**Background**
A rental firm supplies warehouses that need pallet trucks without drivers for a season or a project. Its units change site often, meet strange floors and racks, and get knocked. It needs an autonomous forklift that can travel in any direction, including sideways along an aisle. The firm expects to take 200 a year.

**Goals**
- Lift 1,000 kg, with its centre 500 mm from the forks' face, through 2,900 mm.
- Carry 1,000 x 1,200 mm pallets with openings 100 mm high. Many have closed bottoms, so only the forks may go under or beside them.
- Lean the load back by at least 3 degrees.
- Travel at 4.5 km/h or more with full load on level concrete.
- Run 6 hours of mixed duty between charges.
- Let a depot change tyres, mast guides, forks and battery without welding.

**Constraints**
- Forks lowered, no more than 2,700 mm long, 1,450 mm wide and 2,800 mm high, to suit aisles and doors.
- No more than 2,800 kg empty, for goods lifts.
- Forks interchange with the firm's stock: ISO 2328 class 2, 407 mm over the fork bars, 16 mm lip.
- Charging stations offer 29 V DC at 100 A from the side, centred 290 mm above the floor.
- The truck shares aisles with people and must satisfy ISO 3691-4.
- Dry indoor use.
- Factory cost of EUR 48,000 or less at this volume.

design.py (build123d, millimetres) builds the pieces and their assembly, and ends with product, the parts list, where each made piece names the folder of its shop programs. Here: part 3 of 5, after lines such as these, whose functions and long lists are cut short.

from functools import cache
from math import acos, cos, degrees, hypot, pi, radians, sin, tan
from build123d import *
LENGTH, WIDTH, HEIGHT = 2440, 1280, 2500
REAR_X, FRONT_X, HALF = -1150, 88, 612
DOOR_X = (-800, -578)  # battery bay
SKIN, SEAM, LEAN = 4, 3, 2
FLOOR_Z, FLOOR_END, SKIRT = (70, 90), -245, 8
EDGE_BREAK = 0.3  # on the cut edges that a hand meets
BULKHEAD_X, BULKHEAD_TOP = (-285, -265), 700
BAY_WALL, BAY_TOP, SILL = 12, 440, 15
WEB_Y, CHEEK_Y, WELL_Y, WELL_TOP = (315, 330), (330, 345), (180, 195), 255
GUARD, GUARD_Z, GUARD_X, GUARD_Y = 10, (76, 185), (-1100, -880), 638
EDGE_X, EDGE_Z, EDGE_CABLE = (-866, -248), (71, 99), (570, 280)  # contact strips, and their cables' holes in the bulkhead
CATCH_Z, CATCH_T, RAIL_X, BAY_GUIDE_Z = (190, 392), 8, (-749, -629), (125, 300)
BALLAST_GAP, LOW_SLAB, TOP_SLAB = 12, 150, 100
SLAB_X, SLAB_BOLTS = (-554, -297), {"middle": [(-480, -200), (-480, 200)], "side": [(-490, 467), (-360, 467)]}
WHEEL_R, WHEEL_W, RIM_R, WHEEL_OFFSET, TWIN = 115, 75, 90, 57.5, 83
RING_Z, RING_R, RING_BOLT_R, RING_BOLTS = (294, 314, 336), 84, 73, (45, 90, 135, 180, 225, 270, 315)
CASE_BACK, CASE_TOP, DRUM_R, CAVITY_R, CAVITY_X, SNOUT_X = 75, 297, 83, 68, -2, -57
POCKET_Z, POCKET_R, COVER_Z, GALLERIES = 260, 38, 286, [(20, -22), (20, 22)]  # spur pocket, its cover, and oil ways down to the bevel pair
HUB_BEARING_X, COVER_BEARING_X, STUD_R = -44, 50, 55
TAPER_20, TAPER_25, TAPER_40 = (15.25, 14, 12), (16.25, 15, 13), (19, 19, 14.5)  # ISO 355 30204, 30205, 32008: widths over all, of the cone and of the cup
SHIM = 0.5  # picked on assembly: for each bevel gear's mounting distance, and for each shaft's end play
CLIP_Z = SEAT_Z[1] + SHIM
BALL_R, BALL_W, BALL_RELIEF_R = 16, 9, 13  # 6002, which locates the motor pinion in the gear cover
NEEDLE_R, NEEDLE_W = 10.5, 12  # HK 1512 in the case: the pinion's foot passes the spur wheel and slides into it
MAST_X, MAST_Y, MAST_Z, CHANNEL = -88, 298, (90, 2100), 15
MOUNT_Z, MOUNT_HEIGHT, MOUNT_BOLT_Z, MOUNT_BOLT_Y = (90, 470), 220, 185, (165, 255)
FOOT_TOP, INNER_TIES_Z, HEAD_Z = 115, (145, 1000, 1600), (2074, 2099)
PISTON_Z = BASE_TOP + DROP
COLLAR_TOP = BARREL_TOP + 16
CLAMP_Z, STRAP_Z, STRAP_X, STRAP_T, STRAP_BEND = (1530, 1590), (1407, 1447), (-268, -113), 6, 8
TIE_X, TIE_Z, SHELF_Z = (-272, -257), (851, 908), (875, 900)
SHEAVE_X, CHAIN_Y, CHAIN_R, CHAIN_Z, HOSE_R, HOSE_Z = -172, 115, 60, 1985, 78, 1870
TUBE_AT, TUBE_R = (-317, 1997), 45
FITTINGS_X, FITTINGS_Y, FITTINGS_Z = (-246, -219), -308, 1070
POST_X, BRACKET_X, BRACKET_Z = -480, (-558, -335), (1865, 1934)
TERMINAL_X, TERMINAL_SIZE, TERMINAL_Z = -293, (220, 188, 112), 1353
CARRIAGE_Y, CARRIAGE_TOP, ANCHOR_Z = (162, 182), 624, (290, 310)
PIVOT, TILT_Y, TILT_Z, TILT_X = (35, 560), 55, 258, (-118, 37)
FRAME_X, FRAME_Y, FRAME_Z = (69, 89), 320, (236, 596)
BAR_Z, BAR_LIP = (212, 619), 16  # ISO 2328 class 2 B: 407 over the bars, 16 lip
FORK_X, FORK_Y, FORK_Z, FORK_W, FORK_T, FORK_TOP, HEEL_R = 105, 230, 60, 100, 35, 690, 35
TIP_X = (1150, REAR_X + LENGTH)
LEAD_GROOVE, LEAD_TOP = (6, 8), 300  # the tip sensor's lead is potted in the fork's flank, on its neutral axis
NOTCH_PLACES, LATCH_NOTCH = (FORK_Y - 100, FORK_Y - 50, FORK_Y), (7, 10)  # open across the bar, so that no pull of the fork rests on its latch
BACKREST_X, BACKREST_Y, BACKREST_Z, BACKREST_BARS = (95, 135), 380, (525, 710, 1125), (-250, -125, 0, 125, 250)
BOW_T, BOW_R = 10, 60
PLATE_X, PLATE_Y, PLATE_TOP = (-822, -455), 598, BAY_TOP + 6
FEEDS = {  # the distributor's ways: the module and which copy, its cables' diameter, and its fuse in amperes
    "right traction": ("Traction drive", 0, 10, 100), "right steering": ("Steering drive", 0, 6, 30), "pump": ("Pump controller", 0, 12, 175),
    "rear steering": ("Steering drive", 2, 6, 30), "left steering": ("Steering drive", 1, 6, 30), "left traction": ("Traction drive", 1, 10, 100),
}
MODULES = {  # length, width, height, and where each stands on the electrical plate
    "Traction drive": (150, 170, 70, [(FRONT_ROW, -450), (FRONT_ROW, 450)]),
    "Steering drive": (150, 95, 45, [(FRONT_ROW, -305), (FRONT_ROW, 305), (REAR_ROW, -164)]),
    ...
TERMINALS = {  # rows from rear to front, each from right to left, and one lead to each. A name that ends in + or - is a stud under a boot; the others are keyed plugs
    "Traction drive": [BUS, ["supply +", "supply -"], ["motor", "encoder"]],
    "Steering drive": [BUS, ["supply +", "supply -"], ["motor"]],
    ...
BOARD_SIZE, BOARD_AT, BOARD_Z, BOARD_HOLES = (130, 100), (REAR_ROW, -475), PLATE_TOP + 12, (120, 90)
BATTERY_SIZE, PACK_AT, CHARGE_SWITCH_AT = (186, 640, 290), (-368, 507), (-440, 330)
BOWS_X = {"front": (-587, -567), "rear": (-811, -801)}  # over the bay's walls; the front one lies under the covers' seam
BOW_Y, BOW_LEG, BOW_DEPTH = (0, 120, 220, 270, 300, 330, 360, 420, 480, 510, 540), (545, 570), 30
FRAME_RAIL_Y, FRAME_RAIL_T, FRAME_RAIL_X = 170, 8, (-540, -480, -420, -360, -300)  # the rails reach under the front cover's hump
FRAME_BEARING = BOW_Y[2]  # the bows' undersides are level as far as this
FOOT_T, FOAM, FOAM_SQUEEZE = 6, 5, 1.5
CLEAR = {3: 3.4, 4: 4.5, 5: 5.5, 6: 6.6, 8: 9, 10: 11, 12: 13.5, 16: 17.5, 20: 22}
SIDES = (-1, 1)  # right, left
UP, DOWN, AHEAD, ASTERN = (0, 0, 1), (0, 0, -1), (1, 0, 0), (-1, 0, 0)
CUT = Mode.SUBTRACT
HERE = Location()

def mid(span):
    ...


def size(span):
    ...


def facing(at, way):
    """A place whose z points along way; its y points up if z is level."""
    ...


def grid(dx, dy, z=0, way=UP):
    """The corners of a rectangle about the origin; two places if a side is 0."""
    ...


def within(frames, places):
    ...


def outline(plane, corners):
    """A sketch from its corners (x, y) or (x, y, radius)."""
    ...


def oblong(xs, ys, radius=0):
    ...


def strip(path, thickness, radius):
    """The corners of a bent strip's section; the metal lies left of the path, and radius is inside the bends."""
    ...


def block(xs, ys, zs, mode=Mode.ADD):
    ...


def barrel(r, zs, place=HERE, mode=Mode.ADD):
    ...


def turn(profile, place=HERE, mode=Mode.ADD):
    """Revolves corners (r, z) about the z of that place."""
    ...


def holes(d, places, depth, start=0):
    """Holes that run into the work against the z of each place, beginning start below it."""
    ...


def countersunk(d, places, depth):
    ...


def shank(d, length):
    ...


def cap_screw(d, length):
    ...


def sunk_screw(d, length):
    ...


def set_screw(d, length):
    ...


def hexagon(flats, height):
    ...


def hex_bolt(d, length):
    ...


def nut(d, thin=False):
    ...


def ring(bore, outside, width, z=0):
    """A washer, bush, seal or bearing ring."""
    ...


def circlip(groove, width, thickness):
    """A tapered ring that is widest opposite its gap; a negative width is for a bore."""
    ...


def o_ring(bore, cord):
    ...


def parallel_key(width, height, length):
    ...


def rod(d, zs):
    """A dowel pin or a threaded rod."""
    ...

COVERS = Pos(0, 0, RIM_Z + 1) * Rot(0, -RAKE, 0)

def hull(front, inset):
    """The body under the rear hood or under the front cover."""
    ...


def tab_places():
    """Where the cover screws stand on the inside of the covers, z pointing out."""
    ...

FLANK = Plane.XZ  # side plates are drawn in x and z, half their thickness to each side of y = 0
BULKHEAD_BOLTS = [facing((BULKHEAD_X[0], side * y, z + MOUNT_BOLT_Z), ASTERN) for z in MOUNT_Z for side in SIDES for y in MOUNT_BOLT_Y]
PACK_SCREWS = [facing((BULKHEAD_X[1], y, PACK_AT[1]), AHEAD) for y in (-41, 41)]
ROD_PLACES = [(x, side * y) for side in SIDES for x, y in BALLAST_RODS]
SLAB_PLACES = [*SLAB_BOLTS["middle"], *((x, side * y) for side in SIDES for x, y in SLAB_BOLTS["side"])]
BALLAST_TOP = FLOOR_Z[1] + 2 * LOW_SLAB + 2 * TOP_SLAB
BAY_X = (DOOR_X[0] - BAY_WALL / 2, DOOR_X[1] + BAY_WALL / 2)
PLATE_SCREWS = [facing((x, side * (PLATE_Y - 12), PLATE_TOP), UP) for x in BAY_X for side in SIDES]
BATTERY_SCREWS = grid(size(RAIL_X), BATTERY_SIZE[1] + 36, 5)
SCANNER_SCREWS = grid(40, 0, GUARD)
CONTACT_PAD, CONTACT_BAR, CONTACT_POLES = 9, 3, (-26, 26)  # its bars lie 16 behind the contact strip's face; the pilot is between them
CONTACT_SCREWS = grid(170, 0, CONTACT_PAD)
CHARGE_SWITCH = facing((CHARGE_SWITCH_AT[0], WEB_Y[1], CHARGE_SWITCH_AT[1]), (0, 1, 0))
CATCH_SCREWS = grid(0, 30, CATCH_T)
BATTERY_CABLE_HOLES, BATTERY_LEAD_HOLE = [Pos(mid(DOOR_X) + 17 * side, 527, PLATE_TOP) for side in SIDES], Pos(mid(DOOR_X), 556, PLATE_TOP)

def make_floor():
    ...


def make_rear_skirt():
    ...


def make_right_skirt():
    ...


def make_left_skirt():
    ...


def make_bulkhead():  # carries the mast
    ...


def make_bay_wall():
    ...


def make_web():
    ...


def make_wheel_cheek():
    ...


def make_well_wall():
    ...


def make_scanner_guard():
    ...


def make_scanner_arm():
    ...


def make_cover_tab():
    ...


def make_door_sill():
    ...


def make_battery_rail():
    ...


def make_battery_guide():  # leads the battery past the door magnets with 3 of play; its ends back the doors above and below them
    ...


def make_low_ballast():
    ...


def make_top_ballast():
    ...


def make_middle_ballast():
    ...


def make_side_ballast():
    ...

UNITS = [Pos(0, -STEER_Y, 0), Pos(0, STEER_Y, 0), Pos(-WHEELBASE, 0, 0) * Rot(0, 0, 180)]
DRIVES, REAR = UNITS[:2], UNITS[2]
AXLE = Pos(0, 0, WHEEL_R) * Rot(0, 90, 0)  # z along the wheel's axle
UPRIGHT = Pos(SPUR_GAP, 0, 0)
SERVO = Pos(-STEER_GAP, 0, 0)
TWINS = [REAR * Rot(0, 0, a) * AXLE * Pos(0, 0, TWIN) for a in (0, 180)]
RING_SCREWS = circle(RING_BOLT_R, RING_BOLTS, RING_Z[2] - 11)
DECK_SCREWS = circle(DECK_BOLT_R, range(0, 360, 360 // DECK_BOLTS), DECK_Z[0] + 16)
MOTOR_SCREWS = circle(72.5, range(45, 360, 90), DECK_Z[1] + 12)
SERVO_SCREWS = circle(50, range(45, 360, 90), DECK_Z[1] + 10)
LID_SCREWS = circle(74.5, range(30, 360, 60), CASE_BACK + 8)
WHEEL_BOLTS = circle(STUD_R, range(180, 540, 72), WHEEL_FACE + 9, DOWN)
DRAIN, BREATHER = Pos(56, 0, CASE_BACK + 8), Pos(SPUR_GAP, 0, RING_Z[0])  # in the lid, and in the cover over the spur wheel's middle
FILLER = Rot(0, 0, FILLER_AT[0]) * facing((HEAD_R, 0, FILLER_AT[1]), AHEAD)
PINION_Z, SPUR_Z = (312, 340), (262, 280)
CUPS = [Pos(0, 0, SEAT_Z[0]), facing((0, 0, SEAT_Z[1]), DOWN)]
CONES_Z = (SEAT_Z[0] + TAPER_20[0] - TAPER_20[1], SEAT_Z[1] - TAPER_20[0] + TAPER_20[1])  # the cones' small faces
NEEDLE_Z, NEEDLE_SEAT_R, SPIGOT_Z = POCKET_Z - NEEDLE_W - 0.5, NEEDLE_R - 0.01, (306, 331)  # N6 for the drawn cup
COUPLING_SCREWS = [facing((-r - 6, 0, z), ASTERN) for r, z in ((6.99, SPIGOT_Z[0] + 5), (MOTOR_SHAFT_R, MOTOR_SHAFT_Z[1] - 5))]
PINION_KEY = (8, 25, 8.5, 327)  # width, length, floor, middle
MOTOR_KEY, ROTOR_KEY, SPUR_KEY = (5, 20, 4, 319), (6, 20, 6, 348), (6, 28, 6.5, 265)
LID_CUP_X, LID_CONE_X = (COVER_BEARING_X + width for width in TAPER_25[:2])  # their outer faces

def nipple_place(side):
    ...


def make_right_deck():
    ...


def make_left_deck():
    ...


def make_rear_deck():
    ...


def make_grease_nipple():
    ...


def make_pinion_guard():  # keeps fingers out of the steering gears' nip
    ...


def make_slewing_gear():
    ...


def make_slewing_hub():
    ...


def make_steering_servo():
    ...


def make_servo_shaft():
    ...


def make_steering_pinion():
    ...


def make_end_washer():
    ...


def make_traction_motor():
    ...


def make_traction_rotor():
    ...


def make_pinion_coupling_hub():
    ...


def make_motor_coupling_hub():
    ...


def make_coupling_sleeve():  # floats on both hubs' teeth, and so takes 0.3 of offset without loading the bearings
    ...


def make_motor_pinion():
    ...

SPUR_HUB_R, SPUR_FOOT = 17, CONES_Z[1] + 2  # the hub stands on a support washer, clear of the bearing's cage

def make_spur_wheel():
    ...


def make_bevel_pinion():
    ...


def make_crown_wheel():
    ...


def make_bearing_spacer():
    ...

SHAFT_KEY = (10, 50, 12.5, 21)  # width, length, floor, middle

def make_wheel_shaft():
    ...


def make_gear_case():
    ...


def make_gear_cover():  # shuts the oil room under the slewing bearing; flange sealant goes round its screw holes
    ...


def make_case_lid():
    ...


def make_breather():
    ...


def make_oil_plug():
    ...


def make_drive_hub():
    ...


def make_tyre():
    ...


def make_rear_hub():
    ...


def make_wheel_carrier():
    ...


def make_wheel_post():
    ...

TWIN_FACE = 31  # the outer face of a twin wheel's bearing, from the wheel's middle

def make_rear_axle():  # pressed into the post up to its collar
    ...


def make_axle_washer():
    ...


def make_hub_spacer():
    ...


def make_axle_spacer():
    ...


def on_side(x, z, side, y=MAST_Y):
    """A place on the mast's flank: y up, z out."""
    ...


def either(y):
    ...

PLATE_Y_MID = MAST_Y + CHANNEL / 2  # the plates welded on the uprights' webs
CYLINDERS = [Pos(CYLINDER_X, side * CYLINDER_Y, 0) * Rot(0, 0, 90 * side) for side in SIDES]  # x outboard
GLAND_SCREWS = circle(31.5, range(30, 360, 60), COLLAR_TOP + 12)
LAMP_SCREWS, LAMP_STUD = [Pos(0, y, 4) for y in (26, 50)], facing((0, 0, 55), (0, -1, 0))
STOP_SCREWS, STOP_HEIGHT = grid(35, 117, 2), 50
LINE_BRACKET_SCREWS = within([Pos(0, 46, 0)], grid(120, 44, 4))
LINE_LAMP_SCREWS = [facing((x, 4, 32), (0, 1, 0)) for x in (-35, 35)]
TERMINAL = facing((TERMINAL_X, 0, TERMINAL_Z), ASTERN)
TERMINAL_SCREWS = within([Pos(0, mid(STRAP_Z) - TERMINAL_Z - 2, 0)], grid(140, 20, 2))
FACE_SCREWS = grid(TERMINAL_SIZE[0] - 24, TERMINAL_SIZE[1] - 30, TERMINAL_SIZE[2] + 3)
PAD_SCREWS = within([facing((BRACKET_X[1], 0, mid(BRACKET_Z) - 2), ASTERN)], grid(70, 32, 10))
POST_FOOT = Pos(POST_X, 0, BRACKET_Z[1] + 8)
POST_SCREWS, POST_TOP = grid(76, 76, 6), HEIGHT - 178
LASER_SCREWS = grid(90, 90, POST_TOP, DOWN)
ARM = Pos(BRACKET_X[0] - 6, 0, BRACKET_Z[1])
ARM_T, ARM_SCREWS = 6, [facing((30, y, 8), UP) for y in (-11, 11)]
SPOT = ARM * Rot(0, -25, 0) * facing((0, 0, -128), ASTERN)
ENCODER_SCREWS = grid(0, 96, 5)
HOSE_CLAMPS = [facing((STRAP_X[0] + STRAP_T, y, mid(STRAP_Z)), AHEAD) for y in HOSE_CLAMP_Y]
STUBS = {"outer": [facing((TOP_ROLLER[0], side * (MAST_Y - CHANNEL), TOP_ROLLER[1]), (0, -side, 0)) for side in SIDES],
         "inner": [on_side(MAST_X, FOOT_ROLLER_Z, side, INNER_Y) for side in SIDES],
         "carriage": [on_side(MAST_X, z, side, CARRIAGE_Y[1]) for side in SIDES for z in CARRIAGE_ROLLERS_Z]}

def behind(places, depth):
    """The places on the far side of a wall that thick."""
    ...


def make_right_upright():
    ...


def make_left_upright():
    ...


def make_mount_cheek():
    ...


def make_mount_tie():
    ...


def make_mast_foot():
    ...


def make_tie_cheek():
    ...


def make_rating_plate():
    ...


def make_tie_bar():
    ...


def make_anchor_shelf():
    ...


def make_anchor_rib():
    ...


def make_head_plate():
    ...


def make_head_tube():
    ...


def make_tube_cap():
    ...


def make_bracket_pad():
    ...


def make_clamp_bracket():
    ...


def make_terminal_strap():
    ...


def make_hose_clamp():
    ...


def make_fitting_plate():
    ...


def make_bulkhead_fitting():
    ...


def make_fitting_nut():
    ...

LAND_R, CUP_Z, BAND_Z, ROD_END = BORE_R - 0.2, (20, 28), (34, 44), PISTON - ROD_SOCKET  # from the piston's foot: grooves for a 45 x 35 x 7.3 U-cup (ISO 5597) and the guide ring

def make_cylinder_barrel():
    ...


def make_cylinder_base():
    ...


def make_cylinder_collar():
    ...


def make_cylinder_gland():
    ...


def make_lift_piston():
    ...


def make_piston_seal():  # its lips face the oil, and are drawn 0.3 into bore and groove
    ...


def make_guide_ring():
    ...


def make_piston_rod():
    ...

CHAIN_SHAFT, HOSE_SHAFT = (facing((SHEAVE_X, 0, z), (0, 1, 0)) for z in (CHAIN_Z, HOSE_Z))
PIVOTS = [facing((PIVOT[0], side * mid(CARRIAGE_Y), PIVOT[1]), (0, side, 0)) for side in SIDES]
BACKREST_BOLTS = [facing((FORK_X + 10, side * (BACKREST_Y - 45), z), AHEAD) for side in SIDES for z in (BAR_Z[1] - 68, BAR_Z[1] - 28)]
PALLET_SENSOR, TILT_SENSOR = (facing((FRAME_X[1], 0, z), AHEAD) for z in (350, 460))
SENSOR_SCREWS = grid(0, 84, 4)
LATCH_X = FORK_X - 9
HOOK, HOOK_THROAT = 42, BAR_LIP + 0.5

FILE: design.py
ALONG, ACROSS = facing((0, 0, 0), AHEAD), facing((0, 0, 0), (0, 1, 0))


def make_tilt_barrel():
    with BuildPart() as case:
        barrel(17, (-10, 10), ACROSS)
        block((0, 28), (-10, 10), (-14, 14))
        turn([(0, 26), (25, 26, 3), (25, 124, 2), (0, 124)], ALONG)
        barrel(20, (38, 104), ALONG, CUT)
        barrel(10.03, (100, 124), ALONG, CUT)
        barrel(8, (-10, 10), ACROSS, CUT)
    return case.part


def make_tilt_rod():
    eye = size(TILT_X)
    with BuildPart() as plunger:
        barrel(10, (60, eye), ALONG)
        barrel(19.97, (49.5, 81), ALONG)
        barrel(16, (-10, 10), Pos(eye, 0, 0) * ACROSS)
        barrel(8, (-10, 10), Pos(eye, 0, 0) * ACROSS, CUT)
    return plunger.part


def make_fork_frame():
    face = Plane.YZ.offset(FRAME_X[0])
    with BuildPart() as frame:
        extrude(outline(face, oblong((-FRAME_Y, FRAME_Y), FRAME_Z, 10)), size(FRAME_X))
        for side in SIDES:
            extrude(outline(face, oblong((side * 85, side * 270), (320, 490), 30)), size(FRAME_X), mode=CUT)
        holes(6, within([PALLET_SENSOR, TILT_SENSOR], SENSOR_SCREWS), size(FRAME_X), 4)
    return frame.part


def make_upper_fork_bar():
    with BuildPart() as bar:
        block((FORK_X - BAR_LIP, FORK_X), (12 - BACKREST_Y, BACKREST_Y - 12), (BAR_Z[1] - 100, BAR_Z[1]))
        holes(12, BACKREST_BOLTS, BAR_LIP, 10)
        with Locations([(FORK_X - BAR_LIP / 2, side * y, BAR_Z[1]) for side in SIDES for y in NOTCH_PLACES]):
            Box(BAR_LIP, LATCH_NOTCH[0], 2 * LATCH_NOTCH[1], mode=CUT)
    return bar.part


def make_lower_fork_bar():
    with BuildPart() as bar:
        block((FORK_X - BAR_LIP, FORK_X), (-FRAME_Y, FRAME_Y), (BAR_Z[0], BAR_Z[0] + 80))
        chamfer(bar.edges().filter_by(Plane.XZ), EDGE_BREAK)
    return bar.part


LEAD_X, LEAD_Z, LEAD_R = FORK_X + FORK_T / 2, FORK_Z + FORK_T / 2, HEEL_R + FORK_T / 2  # the fork's neutral axis
CROSSING_X, LEAD_BORE = TIP_X[0] - 30, 9  # the lead leaves its groove here and passes the tip's weld in the core
FORK_BORES = [(LEAD_X, FORK_TOP - 14), (CROSSING_X, LEAD_Z)]  # the fork is screwed down by them to be milled; potted and painted over


def make_fork():  # bent hot; its heel keeps the bar's section, where a forge would upset it
    width, depth = LEAD_GROOVE
    x, z = LEAD_X - width / 2, LEAD_Z - width / 2
    with BuildPart() as fork:
        extrude(outline(FLANK, strip([(FORK_X, FORK_TOP), (FORK_X, FORK_Z), (TIP_X[0], FORK_Z)], FORK_T, HEEL_R)), FORK_W / 2, both=True)
        extrude(outline(FLANK.offset(-FORK_W / 2), strip([(x, LEAD_TOP), (x, z), (CROSSING_X - LEAD_BORE, z)], width, LEAD_R - width / 2)), depth, mode=CUT)
        holes(width, [facing((at, FORK_W / 2, high), (0, 1, 0)) for at, high in ((LEAD_X, LEAD_TOP), (CROSSING_X - LEAD_BORE, LEAD_Z))], depth)
        holes(LEAD_BORE, [facing((at, FORK_W / 2, high), (0, 1, 0)) for at, high in FORK_BORES], FORK_W)
        with Locations(facing((CROSSING_X, FORK_W / 2, LEAD_Z), (0, 1, 0))):
            CounterSinkHole(LEAD_BORE / 2, 12, FORK_W, 90)
        holes(6, [facing((TIP_X[0], 0, LEAD_Z), AHEAD)], TIP_X[0] - CROSSING_X)
    return fork.part


def make_fork_hook():  # ISO 2328 class 2, drawn on the bar's edge at z = 0
    back = FORK_X - 2 * BAR_LIP
    with BuildPart() as hook:
        extrude(outline(FLANK, [(FORK_X, 0), (FORK_X, HOOK), (back, HOOK), (back, -13), (FORK_X - HOOK_THROAT, -13), (FORK_X - HOOK_THROAT, 0)]), 40, both=True)
        holes(10, [Pos(LATCH_X, 0, HOOK)], HOOK)
    return hook.part


FORK_LATCH = [(0, -8), (2.5, -8), (3, -7.5), (3, 8), (4.85, 8), (4.85, HOOK), (7.5, HOOK), (7.5, HOOK + 6), (4.5, HOOK + 6), (4.5, HOOK + 15), (7.5, HOOK + 15), (7.5, HOOK + 26), (5.5, HOOK + 28), (0, HOOK + 28)]


def make_fork_latch():
    with BuildPart() as latch:
        turn(FORK_LATCH)
    return latch.part


TIP_POCKET, TIP_NOSE = (TIP_X[0] + 58, 70, 40, 27), 30  # middle, length, width, depth; the nose's corner radius
TIP_RECESS = (16, 3)  # the sensor's face lies sunk
TIP_SENSOR = facing((TIP_X[1] - TIP_RECESS[1], 0, FORK_Z + FORK_T / 2), AHEAD)


def make_fork_tip():
    x0, x1 = TIP_X
    middle, length, width, depth = TIP_POCKET
    with BuildPart() as tip:
        extrude(outline(Plane.XY.offset(FORK_Z), [(x0, -FORK_W / 2), (x1, -FORK_W / 2, TIP_NOSE), (x1, FORK_W / 2, TIP_NOSE), (x0, FORK_W / 2)]), FORK_T)
        with BuildSketch(Plane.XY.offset(FORK_Z + FORK_T)):
            with Locations((middle, 0)):
                SlotOverall(length, width)
        extrude(amount=-depth, mode=CUT)
        holes(TIP_RECESS[0], [TIP_SENSOR], TIP_RECESS[1], -TIP_RECESS[1])
        holes(12, [TIP_SENSOR], x1 - middle)
        holes(6, [facing((x0, 0, LEAD_Z), (-1, 0, 0))], middle - x0)  # for the lead
    return tip.part


def make_tip_sensor():
    with BuildPart() as sensor:
        turn([(0, 2), (7.5, 2), (7.5, 0), (6, 0), (6, -30), (5.4, -30), (5.4, -46), (4.5, -46), (4.5, -58), (0, -58)])
    return sensor.part


def make_backrest_bow():
    z0, _, z1 = BACKREST_Z
    with BuildPart() as bow:
        extrude(outline(Plane.YZ.offset(BACKREST_X[0]), strip([(BACKREST_Y, z0), (BACKREST_Y, z1), (-BACKREST_Y, z1), (-BACKREST_Y, z0)], BOW_T, BOW_R)), size(BACKREST_X))
    return bow.part


def make_backrest_rail():
    with BuildPart() as rail:
        block(BACKREST_X, (BOW_T - BACKREST_Y, BACKREST_Y - BOW_T), (BACKREST_Z[1], BACKREST_Z[1] + BOW_T))
    return rail.part


def make_backrest_bar():
    with BuildPart() as bar:
        block(BACKREST_X, (-4, 4), (BACKREST_Z[1] + BOW_T, BACKREST_Z[2] - BOW_T))
    return bar.part


def make_backrest_foot():
    with BuildPart() as foot:
        block((FORK_X, FORK_X + 10), (-35, 35), (BAR_Z[1] - 92, BAR_Z[1] - 4))
        holes(CLEAR[12], [Pos(0, 45 - BACKREST_Y, 0) * place for place in BACKREST_BOLTS[2:]], 10)
    return foot.part


def make_pallet_sensor():
    with BuildPart() as sensor:
        block((-22, 22), (-50, 50), (0, 4))
        extrude(outline(Plane.XY.offset(4), oblong((-20, 20), (-32, 32), 4)), 34)
        barrel(7, (0, 14), Pos(0, -16, 30) * Rot(60, 0, 0))  # looks down on the pallet's deck, 90 ahead of the forks' face
        holes(CLEAR[6], SENSOR_SCREWS, 4)
    return sensor.part


def make_tilt_sensor():  # reads the forks' slope against gravity to 0.1 degree, 2 at the tips
    with BuildPart() as sensor:
        block((-22, 22), (-50, 50), (0, 4))
        extrude(outline(Plane.XY.offset(4), oblong((-20, 20), (-30, 30), 4)), 22)
        barrel(6, (20, 34), Pos(0, 0, 14) * ALONG)
        holes(CLEAR[6], SENSOR_SCREWS, 4)
    return sensor.part


# ================================================================ brackets, terminal and lamps
def make_bracket_back():
    with BuildPart() as back:
        block((BRACKET_X[1] - 10, BRACKET_X[1]), (-62, 62), BRACKET_Z)
        holes(CLEAR[8], PAD_SCREWS, 10)
    return back.part


def make_bracket_gusset():
    z0, z1 = BRACKET_Z
    with BuildPart() as gusset:
        extrude(outline(FLANK, [(BRACKET_X[1], z0), (BRACKET_X[1], z1), (-500, z1), (-500, z1 - 12), (-425, z0, 15)]), 3, both=True)
    return gusset.part


def make_bracket_top():
    with BuildPart() as top:
        extrude(outline(Plane.XY.offset(BRACKET_Z[1]), oblong(BRACKET_X, (-72, 72), 10)), 8)
        holes(6, within([POST_FOOT], POST_SCREWS), 8, 6)
        holes(30, [POST_FOOT], 8)
        holes(CLEAR[5], within([ARM], ARM_SCREWS), 8)
    return top.part


def make_post_foot():
    with BuildPart() as foot:
        extrude(outline(Plane.XY, oblong((-47, 47), (-47, 47), 8)), 6)
        holes(CLEAR[6], POST_SCREWS, 6)
        holes(30, [Pos(0, 0, 6)], 6)
    return foot.part


def make_laser_post():
    with BuildPart() as post:
        with BuildSketch(Plane.XY.offset(POST_FOOT.position.Z + 6)):
            RectangleRounded(50, 50, 6)
            RectangleRounded(44, 44, 3, mode=CUT)
        extrude(amount=POST_TOP - POST_FOOT.position.Z - 6)
    return post.part


def make_laser_plate():
    with BuildPart() as plate:
        extrude(outline(Plane.XY.offset(POST_TOP), oblong((-58, 58), (-58, 58), 10)), 8)
        holes(CLEAR[5], LASER_SCREWS, 8)
        holes(30, [Pos(0, 0, POST_TOP + 8)], 8)
    return plate.part


def make_navigation_laser():
    with BuildPart() as laser:
        extrude(outline(Plane.XY.offset(POST_TOP + 8), oblong((-54, 54), (-54, 54), 14)), 95)
        turn([(0, POST_TOP + 103), (46, POST_TOP + 103), (50, HEIGHT - 14), (52, HEIGHT - 14), (52, HEIGHT, 6), (0, HEIGHT)])
        holes(5, LASER_SCREWS, 12, 8)
    return laser.part


def make_spot_arm():
    with BuildPart() as arm:
        extrude(outline(FLANK, strip([(42, 0), (0, 0), (146 * sin(radians(25)), -146 * cos(radians(25)))], ARM_T, ARM_T)), 20, both=True)
        holes(5, ARM_SCREWS, ARM_T, 8)
        holes(CLEAR[8], [ARM.inverse() * SPOT], ARM_T)
    return arm.part


def make_spot_lamp():
    with BuildPart() as lamp:
        extrude(outline(FLANK, strip([(-40, 62), (-40, 0), (40, 0), (40, 62)], 3, 2)), 8, both=True)
        barrel(7, (0, 12))
        extrude(outline(Plane.XY.offset(22), oblong((-37, 37), (-27, 27), 8)), 66)
        for y in (-16, 0, 16):
            block((-30, 30), (y - 3, y + 3), (22, 40), CUT)
        holes(8, [facing((0, 0, 0), DOWN)], 12)
    return lamp.part


def make_spot_lens():
    with BuildPart() as lens:
        extrude(outline(Plane.XY.offset(88), oblong((-34, 34), (-24, 24), 6)), 4)
    return lens.part


def angle_bracket(width, height, reach):
    """A 4 mm angle: one leg on the wall, up to y = height, the other a shelf whose underside is y = 0."""
    extrude(outline(Plane.YZ, strip([(height, 0), (0, 0), (0, reach)][::-1], 4, 4)), width / 2, both=True)


def make_lamp_bracket():
    with BuildPart() as bracket:
        angle_bracket(36, 60, 72)
        holes(CLEAR[6], LAMP_SCREWS, 4)
        holes(CLEAR[10], [LAMP_STUD], 4)
    return bracket.part


ON_SHELF = LAMP_STUD * Pos(0, 0, -4) * Rot(180, 0, 0)


def make_beacon_base():
    with BuildPart() as base:
        turn([*shank(10, 16), (5, 0), (38, 0), (38, 8), (35, 12), (35, 30), (38, 32), (38, 38), (0, 38)])
    return base.part


def make_beacon_lens():
    with BuildPart() as lens:
        turn([(33, 38), (36, 38), (35, 122, 10), (0, 122), (0, 119), (32, 119, 7)])
    return lens.part


def make_turn_lamp():
    with BuildPart() as lamp:
        turn([*shank(10, 16), (5, 0), (10, 0), (10, 6), (7, 8), (7, 18), (0, 18)])
        extrude(outline(FLANK, oblong((-37, 37), (16, 92), 12)), 16, both=True)
    return lamp.part


def make_turn_lens():
    with BuildPart() as lens:
        extrude(outline(FLANK.offset(16), oblong((-35, 35), (18, 90), 11)), 12)
        fillet(lens.faces().sort_by(Axis.Y)[0].edges(), 7)
    return lens.part


def make_line_lamp_bracket():
    with BuildPart() as bracket:
        angle_bracket(146, 78, 48)
        holes(CLEAR[6], LINE_BRACKET_SCREWS, 4)
        holes(CLEAR[6], LINE_LAMP_SCREWS, 4)
    return bracket.part


BEAM = Pos(0, -42, 40) * Rot(40, 0, 0)  # the line lamp's body, z along its light


def make_line_lamp():
    with BuildPart() as lamp:
        extrude(outline(Plane.XY.offset(20), strip([(73, -45), (73, 0), (-73, 0), (-73, -45)], 3, 2)), 24)
        with Locations(BEAM):
            Box(140, 40, 66)
        with Locations([BEAM * Pos(x, 20, -8) for x in range(-60, 61, 10)]):
            Box(5, 20, 52, mode=CUT)
        for place in LINE_LAMP_SCREWS:
            barrel(6, (-13, -4), place)
        holes(6, LINE_LAMP_SCREWS, 9, 4)
    return lamp.part


def make_line_lens():
    with BuildPart() as lens:
        extrude(outline(Plane(BEAM).offset(33), oblong((-66, 66), (-16, 16), 14)), 4)
    return lens.part


def make_stop_bracket():
    with BuildPart() as bracket:
        path = [(-68, 0), (-34, 0), (-34, STOP_HEIGHT - 2), (34, STOP_HEIGHT - 2), (34, 0), (68, 0)]
        extrude(outline(Plane.YZ, strip(path, 2, 2)), 26, both=True)
        holes(CLEAR[5], STOP_SCREWS, 2)
        holes(22.4, [Pos(0, 0, STOP_HEIGHT)], 2)
    return bracket.part


def make_stop_button():
    with BuildPart() as button:
        turn([(0, -42), (10.5, -42), (10.5, -14), (11, -14), (11, 0), (15, 0), (15, 8), (11, 9), (11, 16), (19, 16), (19, 28, 6), (0, 30)])
    return button.part


def make_push_button():
    with BuildPart() as button:
        turn([(0, -42), (10.5, -42), (10.5, -14), (11, -14), (11, 0), (15, 0), (15, 10, 2), (11, 10), (11, 13), (0, 13)])
    return button.part


def make_service_socket():
    with BuildPart() as plug:
        turn([(0, -14), (6, -14), (6, 0), (8.5, 0), (8.5, 3), (6.5, 3), (6.5, 12), (4, 12), (4, 4), (0, 4)])
    return plug.part


FACE = TERMINAL * Pos(0, 0, TERMINAL_SIZE[2] + 3)
SCREEN_AT, SCREEN_SIZE = Pos(0, 22, 0), (140, 86)
SCREEN_SCREWS = within([SCREEN_AT], grid(SCREEN_SIZE[0] - 10, SCREEN_SIZE[1] - 10, -3, DOWN))
BUTTONS, SOCKETS = [Pos(x, -46, 0) for x in (-48, 48)], [Pos(x, -77, 0) for x in (-66, -22, 22, 66)]
AERIAL = facing((0, TERMINAL_SIZE[1] / 2, 88), (0, 1, 0))
TERMINAL_INLET = facing((40, -TERMINAL_SIZE[1] / 2, 30), (0, -1, 0))


def make_terminal_box():
    w, h, deep = TERMINAL_SIZE[0] / 2, TERMINAL_SIZE[1] / 2, TERMINAL_SIZE[2]
    with BuildPart() as box:
        extrude(outline(FLANK, strip([(22 - w, deep), (-w, deep), (-w, 0), (w, 0), (w, deep), (w - 22, deep)], 2, 2)), h - 4.5, both=True)
        extrude(outline(Plane.YZ, strip([(-h, deep), (-h, 0), (h, 0), (h, deep)], 2, 2)), w - 4.5, both=True)
        holes(CLEAR[6], TERMINAL_SCREWS, 2)
        holes(5.4, FACE_SCREWS, 2, 3)
        holes(CLEAR[12], [AERIAL], 2)
        holes(24, [TERMINAL_INLET], 2)
    return box.part


def make_terminal_face():
    w, h = TERMINAL_SIZE[0] / 2, TERMINAL_SIZE[1] / 2
    with BuildPart() as face:
        extrude(outline(Plane.XY.offset(-3), oblong((-w, w), (-h, h), 4)), 3)
        with Locations(SCREEN_AT):
            Box(SCREEN_SIZE[0] - 22, SCREEN_SIZE[1] - 14, 10, mode=CUT)
        holes(CLEAR[3], SCREEN_SCREWS, 3)
        holes(22.4, BUTTONS, 3)
        holes(12.5, SOCKETS, 3)
        holes(CLEAR[4], FACE_SCREWS, 3, TERMINAL_SIZE[2] + 3)
    return face.part


def make_clinch_nut():  # drawn from its screw's head
    with BuildPart() as clinch:
        turn([(2, -3.1), (2.72, -3.1), (2.72, -5), (3.95, -5), (3.95, -7.5), (2, -7.5)])
    return clinch.part


def make_terminal_spacer():
    with BuildPart() as spacer:
        turn(oblong((4, 8), (0, STRAP_X[0] - TERMINAL_X)))
    return spacer.part


def make_touch_screen():
    w, h = SCREEN_SIZE[0] / 2, SCREEN_SIZE[1] / 2
    with BuildPart() as screen:
        extrude(outline(Plane(SCREEN_AT), oblong((-w, w), (-h, h), 4)), 8)
        with Locations(SCREEN_AT * Pos(0, 0, 8)):
            Box(2 * w - 24, 2 * h - 18, 2, mode=CUT)
        with Locations(SCREEN_AT * Pos(0, 0, -15)):
            Box(2 * w - 24, 2 * h - 16, 30)
        holes(3, SCREEN_SCREWS, 6.5, 3)
    return screen.part


def make_aerial():
    with BuildPart() as aerial:
        turn([*shank(12, 16), (6, 0), (10, 0), (10, 4), (6, 6), (6, 18), (0, 18)])
        block((-78, 78), (-8, 8), (17, 22))
        for x in (-68, 68):
            turn([(0, 22), (4.5, 22), (4.5, 48), (2.5, 132), (0, 133)], Pos(x, 0, 0))
    return aerial.part


# ================================================================ sensors, supply and controls
def make_safety_scanner():
    with BuildPart() as scanner:
        extrude(outline(Plane.XY.offset(-55), oblong((-30, 30), (-30, 30), 6)), 55)
        barrel(8, (30, 52), Pos(0, 0, -32) * ALONG)
        holes(4, SCANNER_SCREWS, 9, GUARD)
    return scanner.part


def make_scanner_window():
    with BuildPart() as window:
        turn([(0, -55), (23, -55), (17, -86, 2), (0, -86)])
    return window.part


@cache
def grommet(hole, bore, wall_thickness):
    with BuildPart() as bush:
        turn([(bore / 2, 2), (hole / 2 + 3, 2, 1), (hole / 2 + 3, 0), (hole / 2 + 0.2, 0), (hole / 2 + 0.2, -wall_thickness - 1), (hole / 2 - 1, -wall_thickness - 3), (bore / 2, -wall_thickness - 3)])
    return bush.part


def make_contact_strip():
    half, proud = size(EDGE_Z) / 2, WIDTH / 2 - HALF
    with BuildPart() as edge:
        extrude(outline(Plane.YZ, [(0, -half), (proud, -half, 10), (proud, half, 10), (0, half)]), size(EDGE_X) / 2, both=True)
    return edge.part


def make_door_magnet():
    with BuildPart() as catch:
        extrude(outline(Plane.XY, oblong((-12, 12), (-22, 22), 2)), CATCH_T)
        holes(CLEAR[4], CATCH_SCREWS, CATCH_T)
        holes(7.6, CATCH_SCREWS, 4.5)
    return catch.part


def make_charging_pad():  # takes 29 V from the station's charger
    with BuildPart() as pad:
        extrude(outline(Plane.XY, oblong((-98, 98), (-42, 42), 8)), CONTACT_PAD)
        barrel(19, (-14, 0))
        countersunk(8, CONTACT_SCREWS, CONTACT_PAD)
    return pad.part


def contact_bar(length, width):
    with BuildPart() as bar:
        extrude(outline(Plane.XY.offset(CONTACT_PAD), oblong((-length / 2, length / 2), (-width / 2, width / 2), 3)), CONTACT_BAR)
    return bar.part


def make_charging_bar():
    return contact_bar(144, 18)


def make_pilot_bar():  # shorter than the poles, so that it makes last and breaks first
    return contact_bar(80, 8)


def module_screws(name):
    length, width = MODULES[name][:2]
    return grid(length - 14, width - 16 if width > 90 else 0, 5)


def module_places(name):
    return [Pos(x, y, PLATE_TOP) for x, y in MODULES[name][3]] or [CHARGE_SWITCH]


TERMINAL_H = 14

def terminals(name):
    """The studs and plugs on top of a module, by their names."""
    (length, width, height), rows = MODULES[name][:3], TERMINALS[name]
    return {label: Pos((length - 58) * (i / (len(rows) - 1) - 0.5), (width - 8) * ((k + 0.5) / len(row) - 0.5), height) for i, row in enumerate(rows) for k, label in enumerate(row) if label}


def module(name):
    (length, width, height), places = MODULES[name][:3], terminals(name)
    with BuildPart() as case:
        extrude(outline(Plane.XY, oblong((-length / 2, length / 2), (-width / 2, width / 2), 4)), 5)
        extrude(outline(Plane.XY.offset(5), oblong((15 - length / 2, length / 2 - 15), (2 - width / 2, width / 2 - 2), 6)), height - 5)
        chamfer(case.faces().sort_by(Axis.Z)[-1].edges(), 2)
        for label, place in places.items():
            if label[-1] in "+-":
                turn([(0, 0), (10.5, 0), (10.5, 6), (8.5, TERMINAL_H), (0, TERMINAL_H)], place)
            else:
                a, b = (11, 14) if label == "motor" else (9, 6.5)
                extrude(outline(Plane(place), [(-a, -b), (a, -b), (a, b - 4), (a - 4, b), (-a, b)]), TERMINAL_H)
        if name == "Power distributor":  # the bus bar, and a fuse from it to each way's stud
            x, y, _ = places["feed +"].position
            block((x - 7, x + 7), (-y - 8, y), (height, height + 4))
            with Locations([places[f"{way} +"] * Pos(19, 0, 4) for way in FEEDS]):
                Box(22, 12, 8)
        if name == "Branch fuses":
            with Locations([places[label] * Pos(-28, 0, 4) for label in TERMINALS[name][1]]):
                Box(30, 12, 8)
        if name == "Isolator":  # its handle
            barrel(16, (height, height + 22))
            block((-7, 7), (-30, 30), (height + 22, height + 38))
        holes(CLEAR[5], module_screws(name), 5)
    return case.part


BOARD = Pos(*BOARD_AT, BOARD_Z)
BOARD_SCREWS = grid(*BOARD_HOLES, 1.6)
BOARD_LAMPS, BOARD_VALVES = ["beacon", "right turn lamp", "left turn lamp", "line lamps", "spot lamp"], ["lift valve", "tilt up", "tilt down", "lowering valve"]
BOARD_OUTPUTS = BOARD_LAMPS + BOARD_VALVES
BOARD_PLUGS = {**{name: (-48 + 12 * k, 41) for k, name in enumerate(BOARD_OUTPUTS)}, "supply": (-42, -41), "valve loop": (-58, 14), "CAN": (42, -41)}


def make_electrical_plate():
    with BuildPart() as plate:
        extrude(outline(Plane.XY.offset(BAY_TOP), oblong(PLATE_X, (-PLATE_Y, PLATE_Y), 8)), PLATE_TOP - BAY_TOP)
        holes(CLEAR[6], PLATE_SCREWS, 6)
        holes(5, [place for name in MODULES if MODULES[name][3] for place in within(module_places(name), module_screws(name))], 6, 5)
        holes(3, within([BOARD], BOARD_SCREWS), 6, BOARD_Z - PLATE_TOP + 1.6)
        holes(24, BATTERY_CABLE_HOLES, 6)
        holes(12, [BATTERY_LEAD_HOLE], 6)
    return plate.part


def make_valve_board():
    w, h = BOARD_SIZE[0] / 2, BOARD_SIZE[1] / 2
    with BuildPart() as board:
        extrude(outline(Plane.XY, oblong((-w, w), (-h, h), 3)), 1.6)
        holes(3.2, BOARD_SCREWS, 1.6)
    return board.part


def make_board_spacer():
    with BuildPart() as spacer:
        hexagon(5.5, BOARD_Z - PLATE_TOP)
        turn([*shank(3, 5), (1.5, 0), (0, 0)])
        holes(3, [Pos(0, 0, BOARD_Z - PLATE_TOP)], 8)
    return spacer.part


def make_battery():
    length, width, height = BATTERY_SIZE
    with BuildPart() as battery:
        extrude(outline(Plane.XY, oblong((-length / 2, length / 2), (-width / 2, width / 2), 6)), height)
        block((-80, 80), (-width / 2 - 32, width / 2 + 32), (0, 5))
        block((-35, 35), (width / 2, width / 2 + 60), (height - 60, height - 30))
        extrude(outline(Plane.XY.offset(height - 70), strip([(-42, -width / 2), (-42, -width / 2 - 45), (42, -width / 2 - 45), (42, -width / 2)], 8, 8)), 16)
        holes(CLEAR[8], BATTERY_SCREWS, 5)
    return battery.part


PACK = Pos(PACK_AT[0], 0, PACK_AT[1])


def make_pack_manifold():  # two M10 holes 82 apart, G3/8 ports
    with BuildPart() as manifold:
        block((-72, BULKHEAD_X[0] - PACK_AT[0]), (-72, 72), (-19, 19))
        block((-62, -22), (-130, -72), (-18, 22))  # proportional lowering valve's coil
        barrel(11, (-84, -72), Pos(0, -40, 0) * ALONG)  # its pressure compensator: 10 l/min at most, whatever the load
        block((-8, 32), (72, 130), (-18, 22))  # lift valve's coil; the valve stays shut while the forks tilt
        block((-12, 48), (-120, -72), (-19, 75))  # tilt valve
        barrel(11, (72, 125), Pos(-40, 0, 0) * ACROSS)  # pressure transmitter
        for side in SIDES:
            barrel(10, (side * 72, side * 100), Pos(64, 0, 0) * ACROSS)
        holes(10, [PACK.inverse() * place for place in PACK_SCREWS], 20, size(BULKHEAD_X))
    return manifold.part


def make_pack_tank():
    with BuildPart() as tank:
        block((-75, 75), (-120, 120), (-257, -42))
        fillet(tank.edges(), 14)
        barrel(62, (-45, -19))
        barrel(14, (-45, -22), Pos(-35, 95, 0))
        with Locations([(side * 75, y, -150) for side in SIDES for y in (-48, 48)]):
            Box(8, 44, 130, mode=CUT)
    return tank.part


def make_pack_motor():
    with BuildPart() as motor:
        turn([(0, 19), (57, 19), (57, 135), (59, 135), (59, 189, 12), (0, 189)])
        for x in (-18, 18):
            barrel(6, (50, 78), Pos(x, 0, 120) * ACROSS)
    return motor.part


def make_height_encoder():
    with BuildPart() as encoder:
        block((-28, 28), (-56, 56), (0, 5))
        extrude(outline(Plane.XY.offset(5), oblong((-28, 28), (-38, 38), 6)), 80)
        barrel(6, (85, 100))
        holes(CLEAR[5], ENCODER_SCREWS, 5)
    return encoder.part


# ================================================================ cover frame: two bows and two rails, which carry the covers' roof on foam tape
@cache
def frame_top(x, y):
    """The frame's height at that place: under the covers by the thickness of the squeezed tape."""
    front = x > BOWS_X["front"][1]
    hits = (COVERS * hull(front, SKIN)).find_intersection_points(Axis((x, y, 0), UP))
    return round(max(point.Z for point, _ in hits) - FOAM + FOAM_SQUEEZE, 1)


def bow_line(name):
    """The top of a bow from left to right, as (y, z)."""
    half = [(y, frame_top(BOWS_X[name][0] + 5, y)) for y in BOW_Y]
    return [*half[::-1], *((-y, z) for y, z in half[1:])]


def rail_line():
    return [(x, frame_top(x, FRAME_RAIL_Y)) for x in FRAME_RAIL_X]


def frame_bow(name):
    top, foot, (inner, outer) = bow_line(name), PLATE_TOP + FOOT_T, BOW_LEG
    heights = dict(top)
    leg = [(outer, heights[BOW_Y[-1]] - 60, 60), (outer, foot), (inner, foot), (inner, heights[480] - BOW_DEPTH - 20, 60), (360, heights[360] - BOW_DEPTH), (FRAME_BEARING, heights[FRAME_BEARING] - BOW_DEPTH)]
    with BuildPart() as bow:
        extrude(outline(Plane.YZ.offset(BOWS_X[name][0]), [*top[::-1], *leg, *((-y, *rest) for y, *rest in leg[::-1])]), size(BOWS_X[name]))
    return bow.part


def make_front_bow():
    return frame_bow("front")


def make_rear_bow():
    return frame_bow("rear")


def make_frame_rail():  # runs from the rear bow, under the front one, and on under the hump
    (rear, front), line = (dict(bow_line(name))[FRAME_BEARING] - BOW_DEPTH for name in ("rear", "front")), rail_line()
    x0, (x1, x2) = BOWS_X["rear"][1], BOWS_X["front"]
    corners = [(x0, rear), (x0, rear + 20), (x1, front + 12), (x1, front), (x2, front), (x2, front + 22), *line, (line[-1][0], line[-1][1] - 18), (x2 + 20, front - 26, 80)]
    with BuildPart() as rail:
        extrude(outline(FLANK, corners), FRAME_RAIL_T / 2, both=True)
    return rail.part


def make_frame_foot():  # drawn from its screw, with the leg toward -y
    with BuildPart() as foot:
        extrude(outline(Plane.XY, oblong((-16, 16), (BOW_LEG[0] + 7 - PLATE_Y, 11), 4)), FOOT_T)
        holes(CLEAR[6], [Pos(0, 0, FOOT_T)], FOOT_T)
    return foot.part


def foam_tape(plane, line, width):
    with BuildPart() as tape:
        extrude(outline(plane, [*line, *((a, z + FOAM) for a, z in line[::-1])]), width / 2, both=True)
    return tape.part


def bow_tape(name):
    return foam_tape(Plane.YZ.offset(mid(BOWS_X[name])), bow_line(name), size(BOWS_X[name]))


def at(places, piece):
    return [place * piece for place in places]


if __name__ == "__main__":
    axles, uprights, servos = within(DRIVES, [AXLE]), within(DRIVES, [UPRIGHT]), within(UNITS, [SERVO])
    end_washers = [*within(axles, [Pos(0, 0, LID_CONE_X)]), *within(servos, [facing((0, 0, PINION_Z[0]), DOWN)])]
    cups = within(uprights, CUPS)
    stubs = [*STUBS["outer"], *STUBS["inner"], *STUBS["carriage"]]
    stub_screws = [*behind(stubs[:4], CHANNEL), *behind(stubs[4:], size(CARRIAGE_Y))]
    pulleys = within(either(CHAIN_Y), [CHAIN_SHAFT])
    chain_ends = [*within(either(CHAIN_Y), [Pos(SHEAVE_X - CHAIN_R, 0, SHELF_Z[0])]), *within(either(CHAIN_Y), [Pos(SHEAVE_X + CHAIN_R, 0, ANCHOR_Z[0])])]
    fittings = [Pos(x, FITTINGS_Y, FITTINGS_Z + 6) for x in FITTINGS_X]
    flip, half_turn, pin_axis = Rot(180, 0, 0), Pos(MAST_X, 0, 0) * Rot(0, 0, 180) * Pos(-MAST_X, 0, 0), Rot(90, 0, 0)
    module_screw_places = [place for name in MODULES for place in within(module_places(name), module_screws(name))]
    assembly = Compound(children=[
        # chassis
        make_floor(),  # Floor-1
        *at(either(mid(WELL_Y)), make_well_wall()),  # Well wall
        *at([Pos(x, 0, 0) for x in BAY_X], make_bay_wall()),  # Bay wall
        make_bulkhead(),  # Bulkhead-1
        *at(either(mid(WEB_Y)), make_web()),  # Web
        *at(either(mid(CHEEK_Y)), make_wheel_cheek()),  # Wheel cheek
        UNITS[0] * make_right_deck(),  # Right deck-1
        UNITS[1] * make_left_deck(),  # Left deck-1
        REAR * make_rear_deck(),  # Rear deck-1
        make_rear_skirt(),  # Rear skirt-1
        make_right_skirt(),  # Right skirt-1
        make_left_skirt(),  # Left skirt-1
        *at(within(either(HALF - SKIRT / 2), [Pos(mid(DOOR_X), 0, FLOOR_Z[1] + SILL / 2)]), make_door_sill()),  # Door sill
        *at([Pos(x, 0, FLOOR_Z[1] + SILL / 2) for x in RAIL_X], make_battery_rail()),  # Battery rail
        *at([Pos(x, 0, z) * Rot(0, 0, a) for z in BAY_GUIDE_Z for x, a in zip(DOOR_X, (0, 180))], make_battery_guide()),  # Battery guide
        make_scanner_arm(),  # Scanner arm-1
        *at([Pos(0, 0, z + GUARD / 2) * turned for z in GUARD_Z for turned in (flip, HERE)], make_scanner_guard()),  # Scanner guard
        *at(UNITS, make_pinion_guard()),  # Pinion guard
        *at(within([COVERS], tab_places()), make_cover_tab()),  # Cover tab
        # ballast
        *at([Pos(0, 0, FLOOR_Z[1] + (k + 0.5) * LOW_SLAB) * turned for k in (0, 1) for turned in (flip, HERE)], make_low_ballast()),  # Low ballast
        *at([Pos(0, 0, BALLAST_TOP - k * TOP_SLAB) for k in (2, 1)], make_top_ballast()),  # Top ballast
        Pos(0, 0, FLOOR_Z[1]) * make_middle_ballast(),  # Middle ballast-1
        *at(within(either(SLAB_BOLTS["side"][0][1]), [Pos(0, 0, FLOOR_Z[1])]), make_side_ballast()),  # Side ballast
        *at([Pos(x, y, FLOOR_Z[0] + 550) for x, y in ROD_PLACES], rod(20, (-550, 0))),  # Ballast rod
        *at([Pos(x, y, BALLAST_TOP) for x, y in ROD_PLACES], ring(21, 37, 3)),  # Ballast washer
        *at([Pos(x, y, BALLAST_TOP + 3) for x, y in ROD_PLACES], nut(20)),  # Ballast nut
        *at([Pos(x, y, FLOOR_Z[1] + LOW_SLAB) for x, y in SLAB_PLACES], hex_bolt(20, 170)),  # Ballast bolt
        # steering
        *at(UNITS, make_slewing_gear()),  # Slewing gear
        *at(UNITS, make_slewing_hub()),  # Slewing hub
        *at(within(UNITS, RING_SCREWS), cap_screw(10, 55)),  # Ring screw
        *at(within(UNITS, DECK_SCREWS), cap_screw(8, 35)),  # Deck screw
        *at([unit * nipple_place(side) for unit, side in zip(DRIVES, SIDES)], make_grease_nipple()),  # Grease nipple
        *at(servos, make_steering_servo()),  # Steering servo
        *at(servos, make_servo_shaft()),  # Servo shaft
        *at(within(servos, SERVO_SCREWS), cap_screw(6, 20)),  # Servo screw
        *at(within(servos, [Pos(PINION_KEY[2], 0, PINION_KEY[3])]), parallel_key(8, 7, PINION_KEY[1])),  # Pinion key
        *at(servos, make_steering_pinion()),  # Steering pinion
        *at(end_washers, make_end_washer()),  # End washer
        *at(within(end_washers, [Pos(0, 0, 9)]), sunk_screw(10, 25)),  # End screw
        # traction
        *at(DRIVES, make_gear_case()),  # Gear case
        *at(axles, make_case_lid()),  # Case lid
        *at(within(axles, LID_SCREWS), sunk_screw(6, 20)),  # Lid screw
        *at(within(axles, [Pos(0, 0, CASE_BACK - 4.5)]), o_ring(2 * CAVITY_R - 5, 3)),  # Lid seal
        *at(within(DRIVES, [AXLE * DRAIN, FILLER]), make_oil_plug()),  # Oil plug
        *at(DRIVES, make_gear_cover()),  # Gear cover
        *at(within(DRIVES, [Pos(0, 0, COVER_Z + 4)]), o_ring(2 * RING_R - 5, 3)),  # Cover seal
        *at(DRIVES, ring(14.6, 26, 7, SPIGOT_Z[0] - 9)),  # Pinion seal
        *at(within(DRIVES, [BREATHER]), make_breather()),  # Breather
        *at(axles, ring(47.6, 62, 8, SNOUT_X + 2)),  # Shaft seal
        *at(axles, ring(40, 54, TAPER_40[1], HUB_BEARING_X)),  # Hub bearing cone
        *at(axles, ring(54.1, 68, TAPER_40[2], HUB_BEARING_X)),  # Hub bearing cup
        *at(axles, ring(25, 38, TAPER_25[1], COVER_BEARING_X)),  # Lid bearing cone
        *at(axles, ring(38.1, 52, TAPER_25[2], LID_CUP_X - TAPER_25[2])),  # Lid bearing cup
        *at(axles, make_wheel_shaft()),  # Wheel shaft
        *at(within(axles, [Pos(SHAFT_KEY[2], 0, SHAFT_KEY[3])]), parallel_key(10, 8, 50)),  # Shaft key
        *at(axles, ring(40.05, 50, SHIM, HUB_BEARING_X + TAPER_40[0])),  # Crown shim
        *at(axles, ring(42, 51.9, SHIM, LID_CUP_X)),  # Lid shim
        *at(axles, make_crown_wheel()),  # Crown wheel
        *at(uprights, make_bevel_pinion()),  # Bevel pinion
        *at(cups, ring(20, 33, TAPER_20[1], TAPER_20[0] - TAPER_20[1])),  # Pinion bearing inner ring
        *at(cups, ring(33.1, 47, TAPER_20[2])),  # Pinion bearing outer ring
        *at(cups, ring(37, 46.9, SHIM, -SHIM)),  # Pinion shim
        *at(uprights, make_bearing_spacer()),  # Bearing spacer
        *at(within(uprights, [Pos(0, 0, CLIP_Z + 0.05)]), circlip(49.5, -4.4, 1.75)),  # Bore circlip
        *at(within(uprights, [Pos(SPUR_KEY[2], 0, SPUR_KEY[3])]), parallel_key(6, 6, SPUR_KEY[1])),  # Spur key
        *at(uprights, ring(20.05, 28, SPUR_FOOT - CONES_Z[1], CONES_Z[1])),  # Spur washer
        *at(uprights, make_spur_wheel()),  # Spur wheel
        *at([*within(uprights, [Pos(0, 0, SPUR_Z[1] + 0.05)]), *within(PIVOTS, [Pos(0, 0, 30.85)])], circlip(19, 2.6, 1.2)),  # Circlip 20
        *at([unit * Rot(0, 0, -90 * side) for unit, side in zip(DRIVES, SIDES)], make_traction_motor()),  # Traction motor
        *at(DRIVES, make_traction_rotor()),  # Traction rotor
        *at(DRIVES, make_motor_pinion()),  # Motor pinion
        *at(within(DRIVES, [Pos(MOTOR_KEY[2], 0, MOTOR_KEY[3])]), parallel_key(5, 5, MOTOR_KEY[1])),  # Motor key
        *at(within(DRIVES, [Pos(ROTOR_KEY[2], 0, ROTOR_KEY[3])]), parallel_key(6, 6, ROTOR_KEY[1])),  # Rotor key
        *at(DRIVES, make_pinion_coupling_hub()),  # Pinion coupling hub
        *at(DRIVES, make_motor_coupling_hub()),  # Motor coupling hub
        *at(DRIVES, make_coupling_sleeve()),  # Coupling sleeve
        *at(within(DRIVES, COUPLING_SCREWS), set_screw(5, 6)),  # Coupling screw
        *at(DRIVES, ring(15, 22, BALL_W, COVER_Z)),  # Ball bearing inner ring
        *at(DRIVES, ring(22.1, 2 * BALL_R, BALL_W, COVER_Z)),  # Ball bearing outer ring
        *at(DRIVES, ring(15.03, 2 * NEEDLE_R, NEEDLE_W, NEEDLE_Z)),  # Needle bearing
        *at(within(DRIVES, MOTOR_SCREWS), cap_screw(8, 25)),  # Motor screw
        *at(axles, make_drive_hub()),  # Drive hub
        *at([*within(axles, [Pos(0, 0, -WHEEL_OFFSET)]), *TWINS], make_tyre()),  # Tyre
        *at(within(axles, WHEEL_BOLTS), hex_bolt(12, 25)),  # Wheel bolt
        # rear wheels
        REAR * make_wheel_carrier(),  # Wheel carrier-1
        REAR * make_wheel_post(),  # Wheel post-1
        REAR * AXLE * make_rear_axle(),  # Rear axle-1
        TWINS[1] * make_axle_spacer(),  # Axle spacer-1
        *at(TWINS, make_hub_spacer()),  # Hub spacer
        *at(TWINS, make_rear_hub()),  # Rear hub
        *at(within(TWINS, [Pos(0, 0, z) for z in (-TWIN_FACE, TWIN_FACE - 17)]), ring(35, 47, 17)),  # Wheel bearing inner ring
        *at(within(TWINS, [Pos(0, 0, z) for z in (-TWIN_FACE, TWIN_FACE - 17)]), ring(47.1, 72, 17)),  # Wheel bearing outer ring
        *at(within(TWINS, [Pos(0, 0, TWIN_FACE)]), make_axle_washer()),  # Axle washer
        *at(within(TWINS, [Pos(0, 0, TWIN_FACE + 9)]), sunk_screw(10, 25)),  # Axle screw
        # outer mast
        make_right_upright(),  # Right upright-1
        make_left_upright(),  # Left upright-1
        *at(either(PLATE_Y_MID), make_mount_cheek()),  # Mount cheek
        *at([Pos(0, 0, z) for z in MOUNT_Z], make_mount_tie()),  # Mount tie
        make_mast_foot(),  # Mast foot-1
        *at(BULKHEAD_BOLTS, hex_bolt(16, 40)),  # Mast bolt
        *at(either(PLATE_Y_MID), make_tie_cheek()),  # Tie cheek
        Pos(0, -MAST_Y - CHANNEL, 0) * make_rating_plate(),  # Rating plate-1
        make_tie_bar(),  # Tie bar-1
        make_anchor_shelf(),  # Anchor shelf-1
        make_anchor_rib(),  # Anchor rib-1
        *at(either(PLATE_Y_MID), make_head_plate()),  # Head plate
        Pos(TUBE_AT[0], 0, TUBE_AT[1]) * Rot(0, 90, 0) * pin_axis * make_head_tube(),  # Head tube-1
        *at([on_side(*TUBE_AT, side, MAST_Y + CHANNEL) for side in SIDES], make_tube_cap()),  # Tube cap
        make_bracket_pad(),  # Bracket pad-1
        *at(either(MAST_Y + 6), make_clamp_bracket()),  # Clamp bracket
        make_terminal_strap(),  # Terminal strap-1
        *at(HOSE_CLAMPS, make_hose_clamp()),  # Hose clamp
        *at(behind(HOSE_CLAMPS, STRAP_T), hex_bolt(6, 20)),  # Hose bolt
        make_fitting_plate(),  # Fitting plate-1
        *at(fittings, make_bulkhead_fitting()),  # Bulkhead fitting
        *at(behind(fittings, 6), make_fitting_nut()),  # Fitting nut
        # lift cylinders
        *at(CYLINDERS, make_cylinder_barrel()),  # Cylinder barrel
        *at(CYLINDERS, make_cylinder_base()),  # Cylinder base
        *at(CYLINDERS, make_cylinder_collar()),  # Cylinder collar
        *at(CYLINDERS, make_cylinder_gland()),  # Cylinder gland
        *at(within(CYLINDERS, GLAND_SCREWS), cap_screw(5, 20)),  # Gland screw
        *at(CYLINDERS, ring(34.6, 45, 7, COLLAR_TOP + 5)),  # Rod wiper
        *at(CYLINDERS, make_piston_rod()),  # Piston rod
        *at(CYLINDERS, make_lift_piston()),  # Lift piston
        *at(within(CYLINDERS, [facing((0, 0, PISTON_Z + 16), DOWN)]), cap_screw(12, 55)),  # Piston screw
        *at(within(CYLINDERS, [Pos(0, 0, PISTON_Z + CUP_Z[1])]), make_piston_seal()),  # Piston seal
        *at(within(CYLINDERS, [Pos(0, 0, PISTON_Z + ROD_END - 0.95)]), o_ring(15, 2.5)),  # Rod end seal
        *at(within(CYLINDERS, [Pos(0, 0, PISTON_Z + BAND_Z[0] + 0.2)]), make_guide_ring()),  # Guide ring
        *at(within(CYLINDERS, [Pos(0, 0, HEAD_Z[1])]), sunk_screw(12, 45)),  # Rod screw
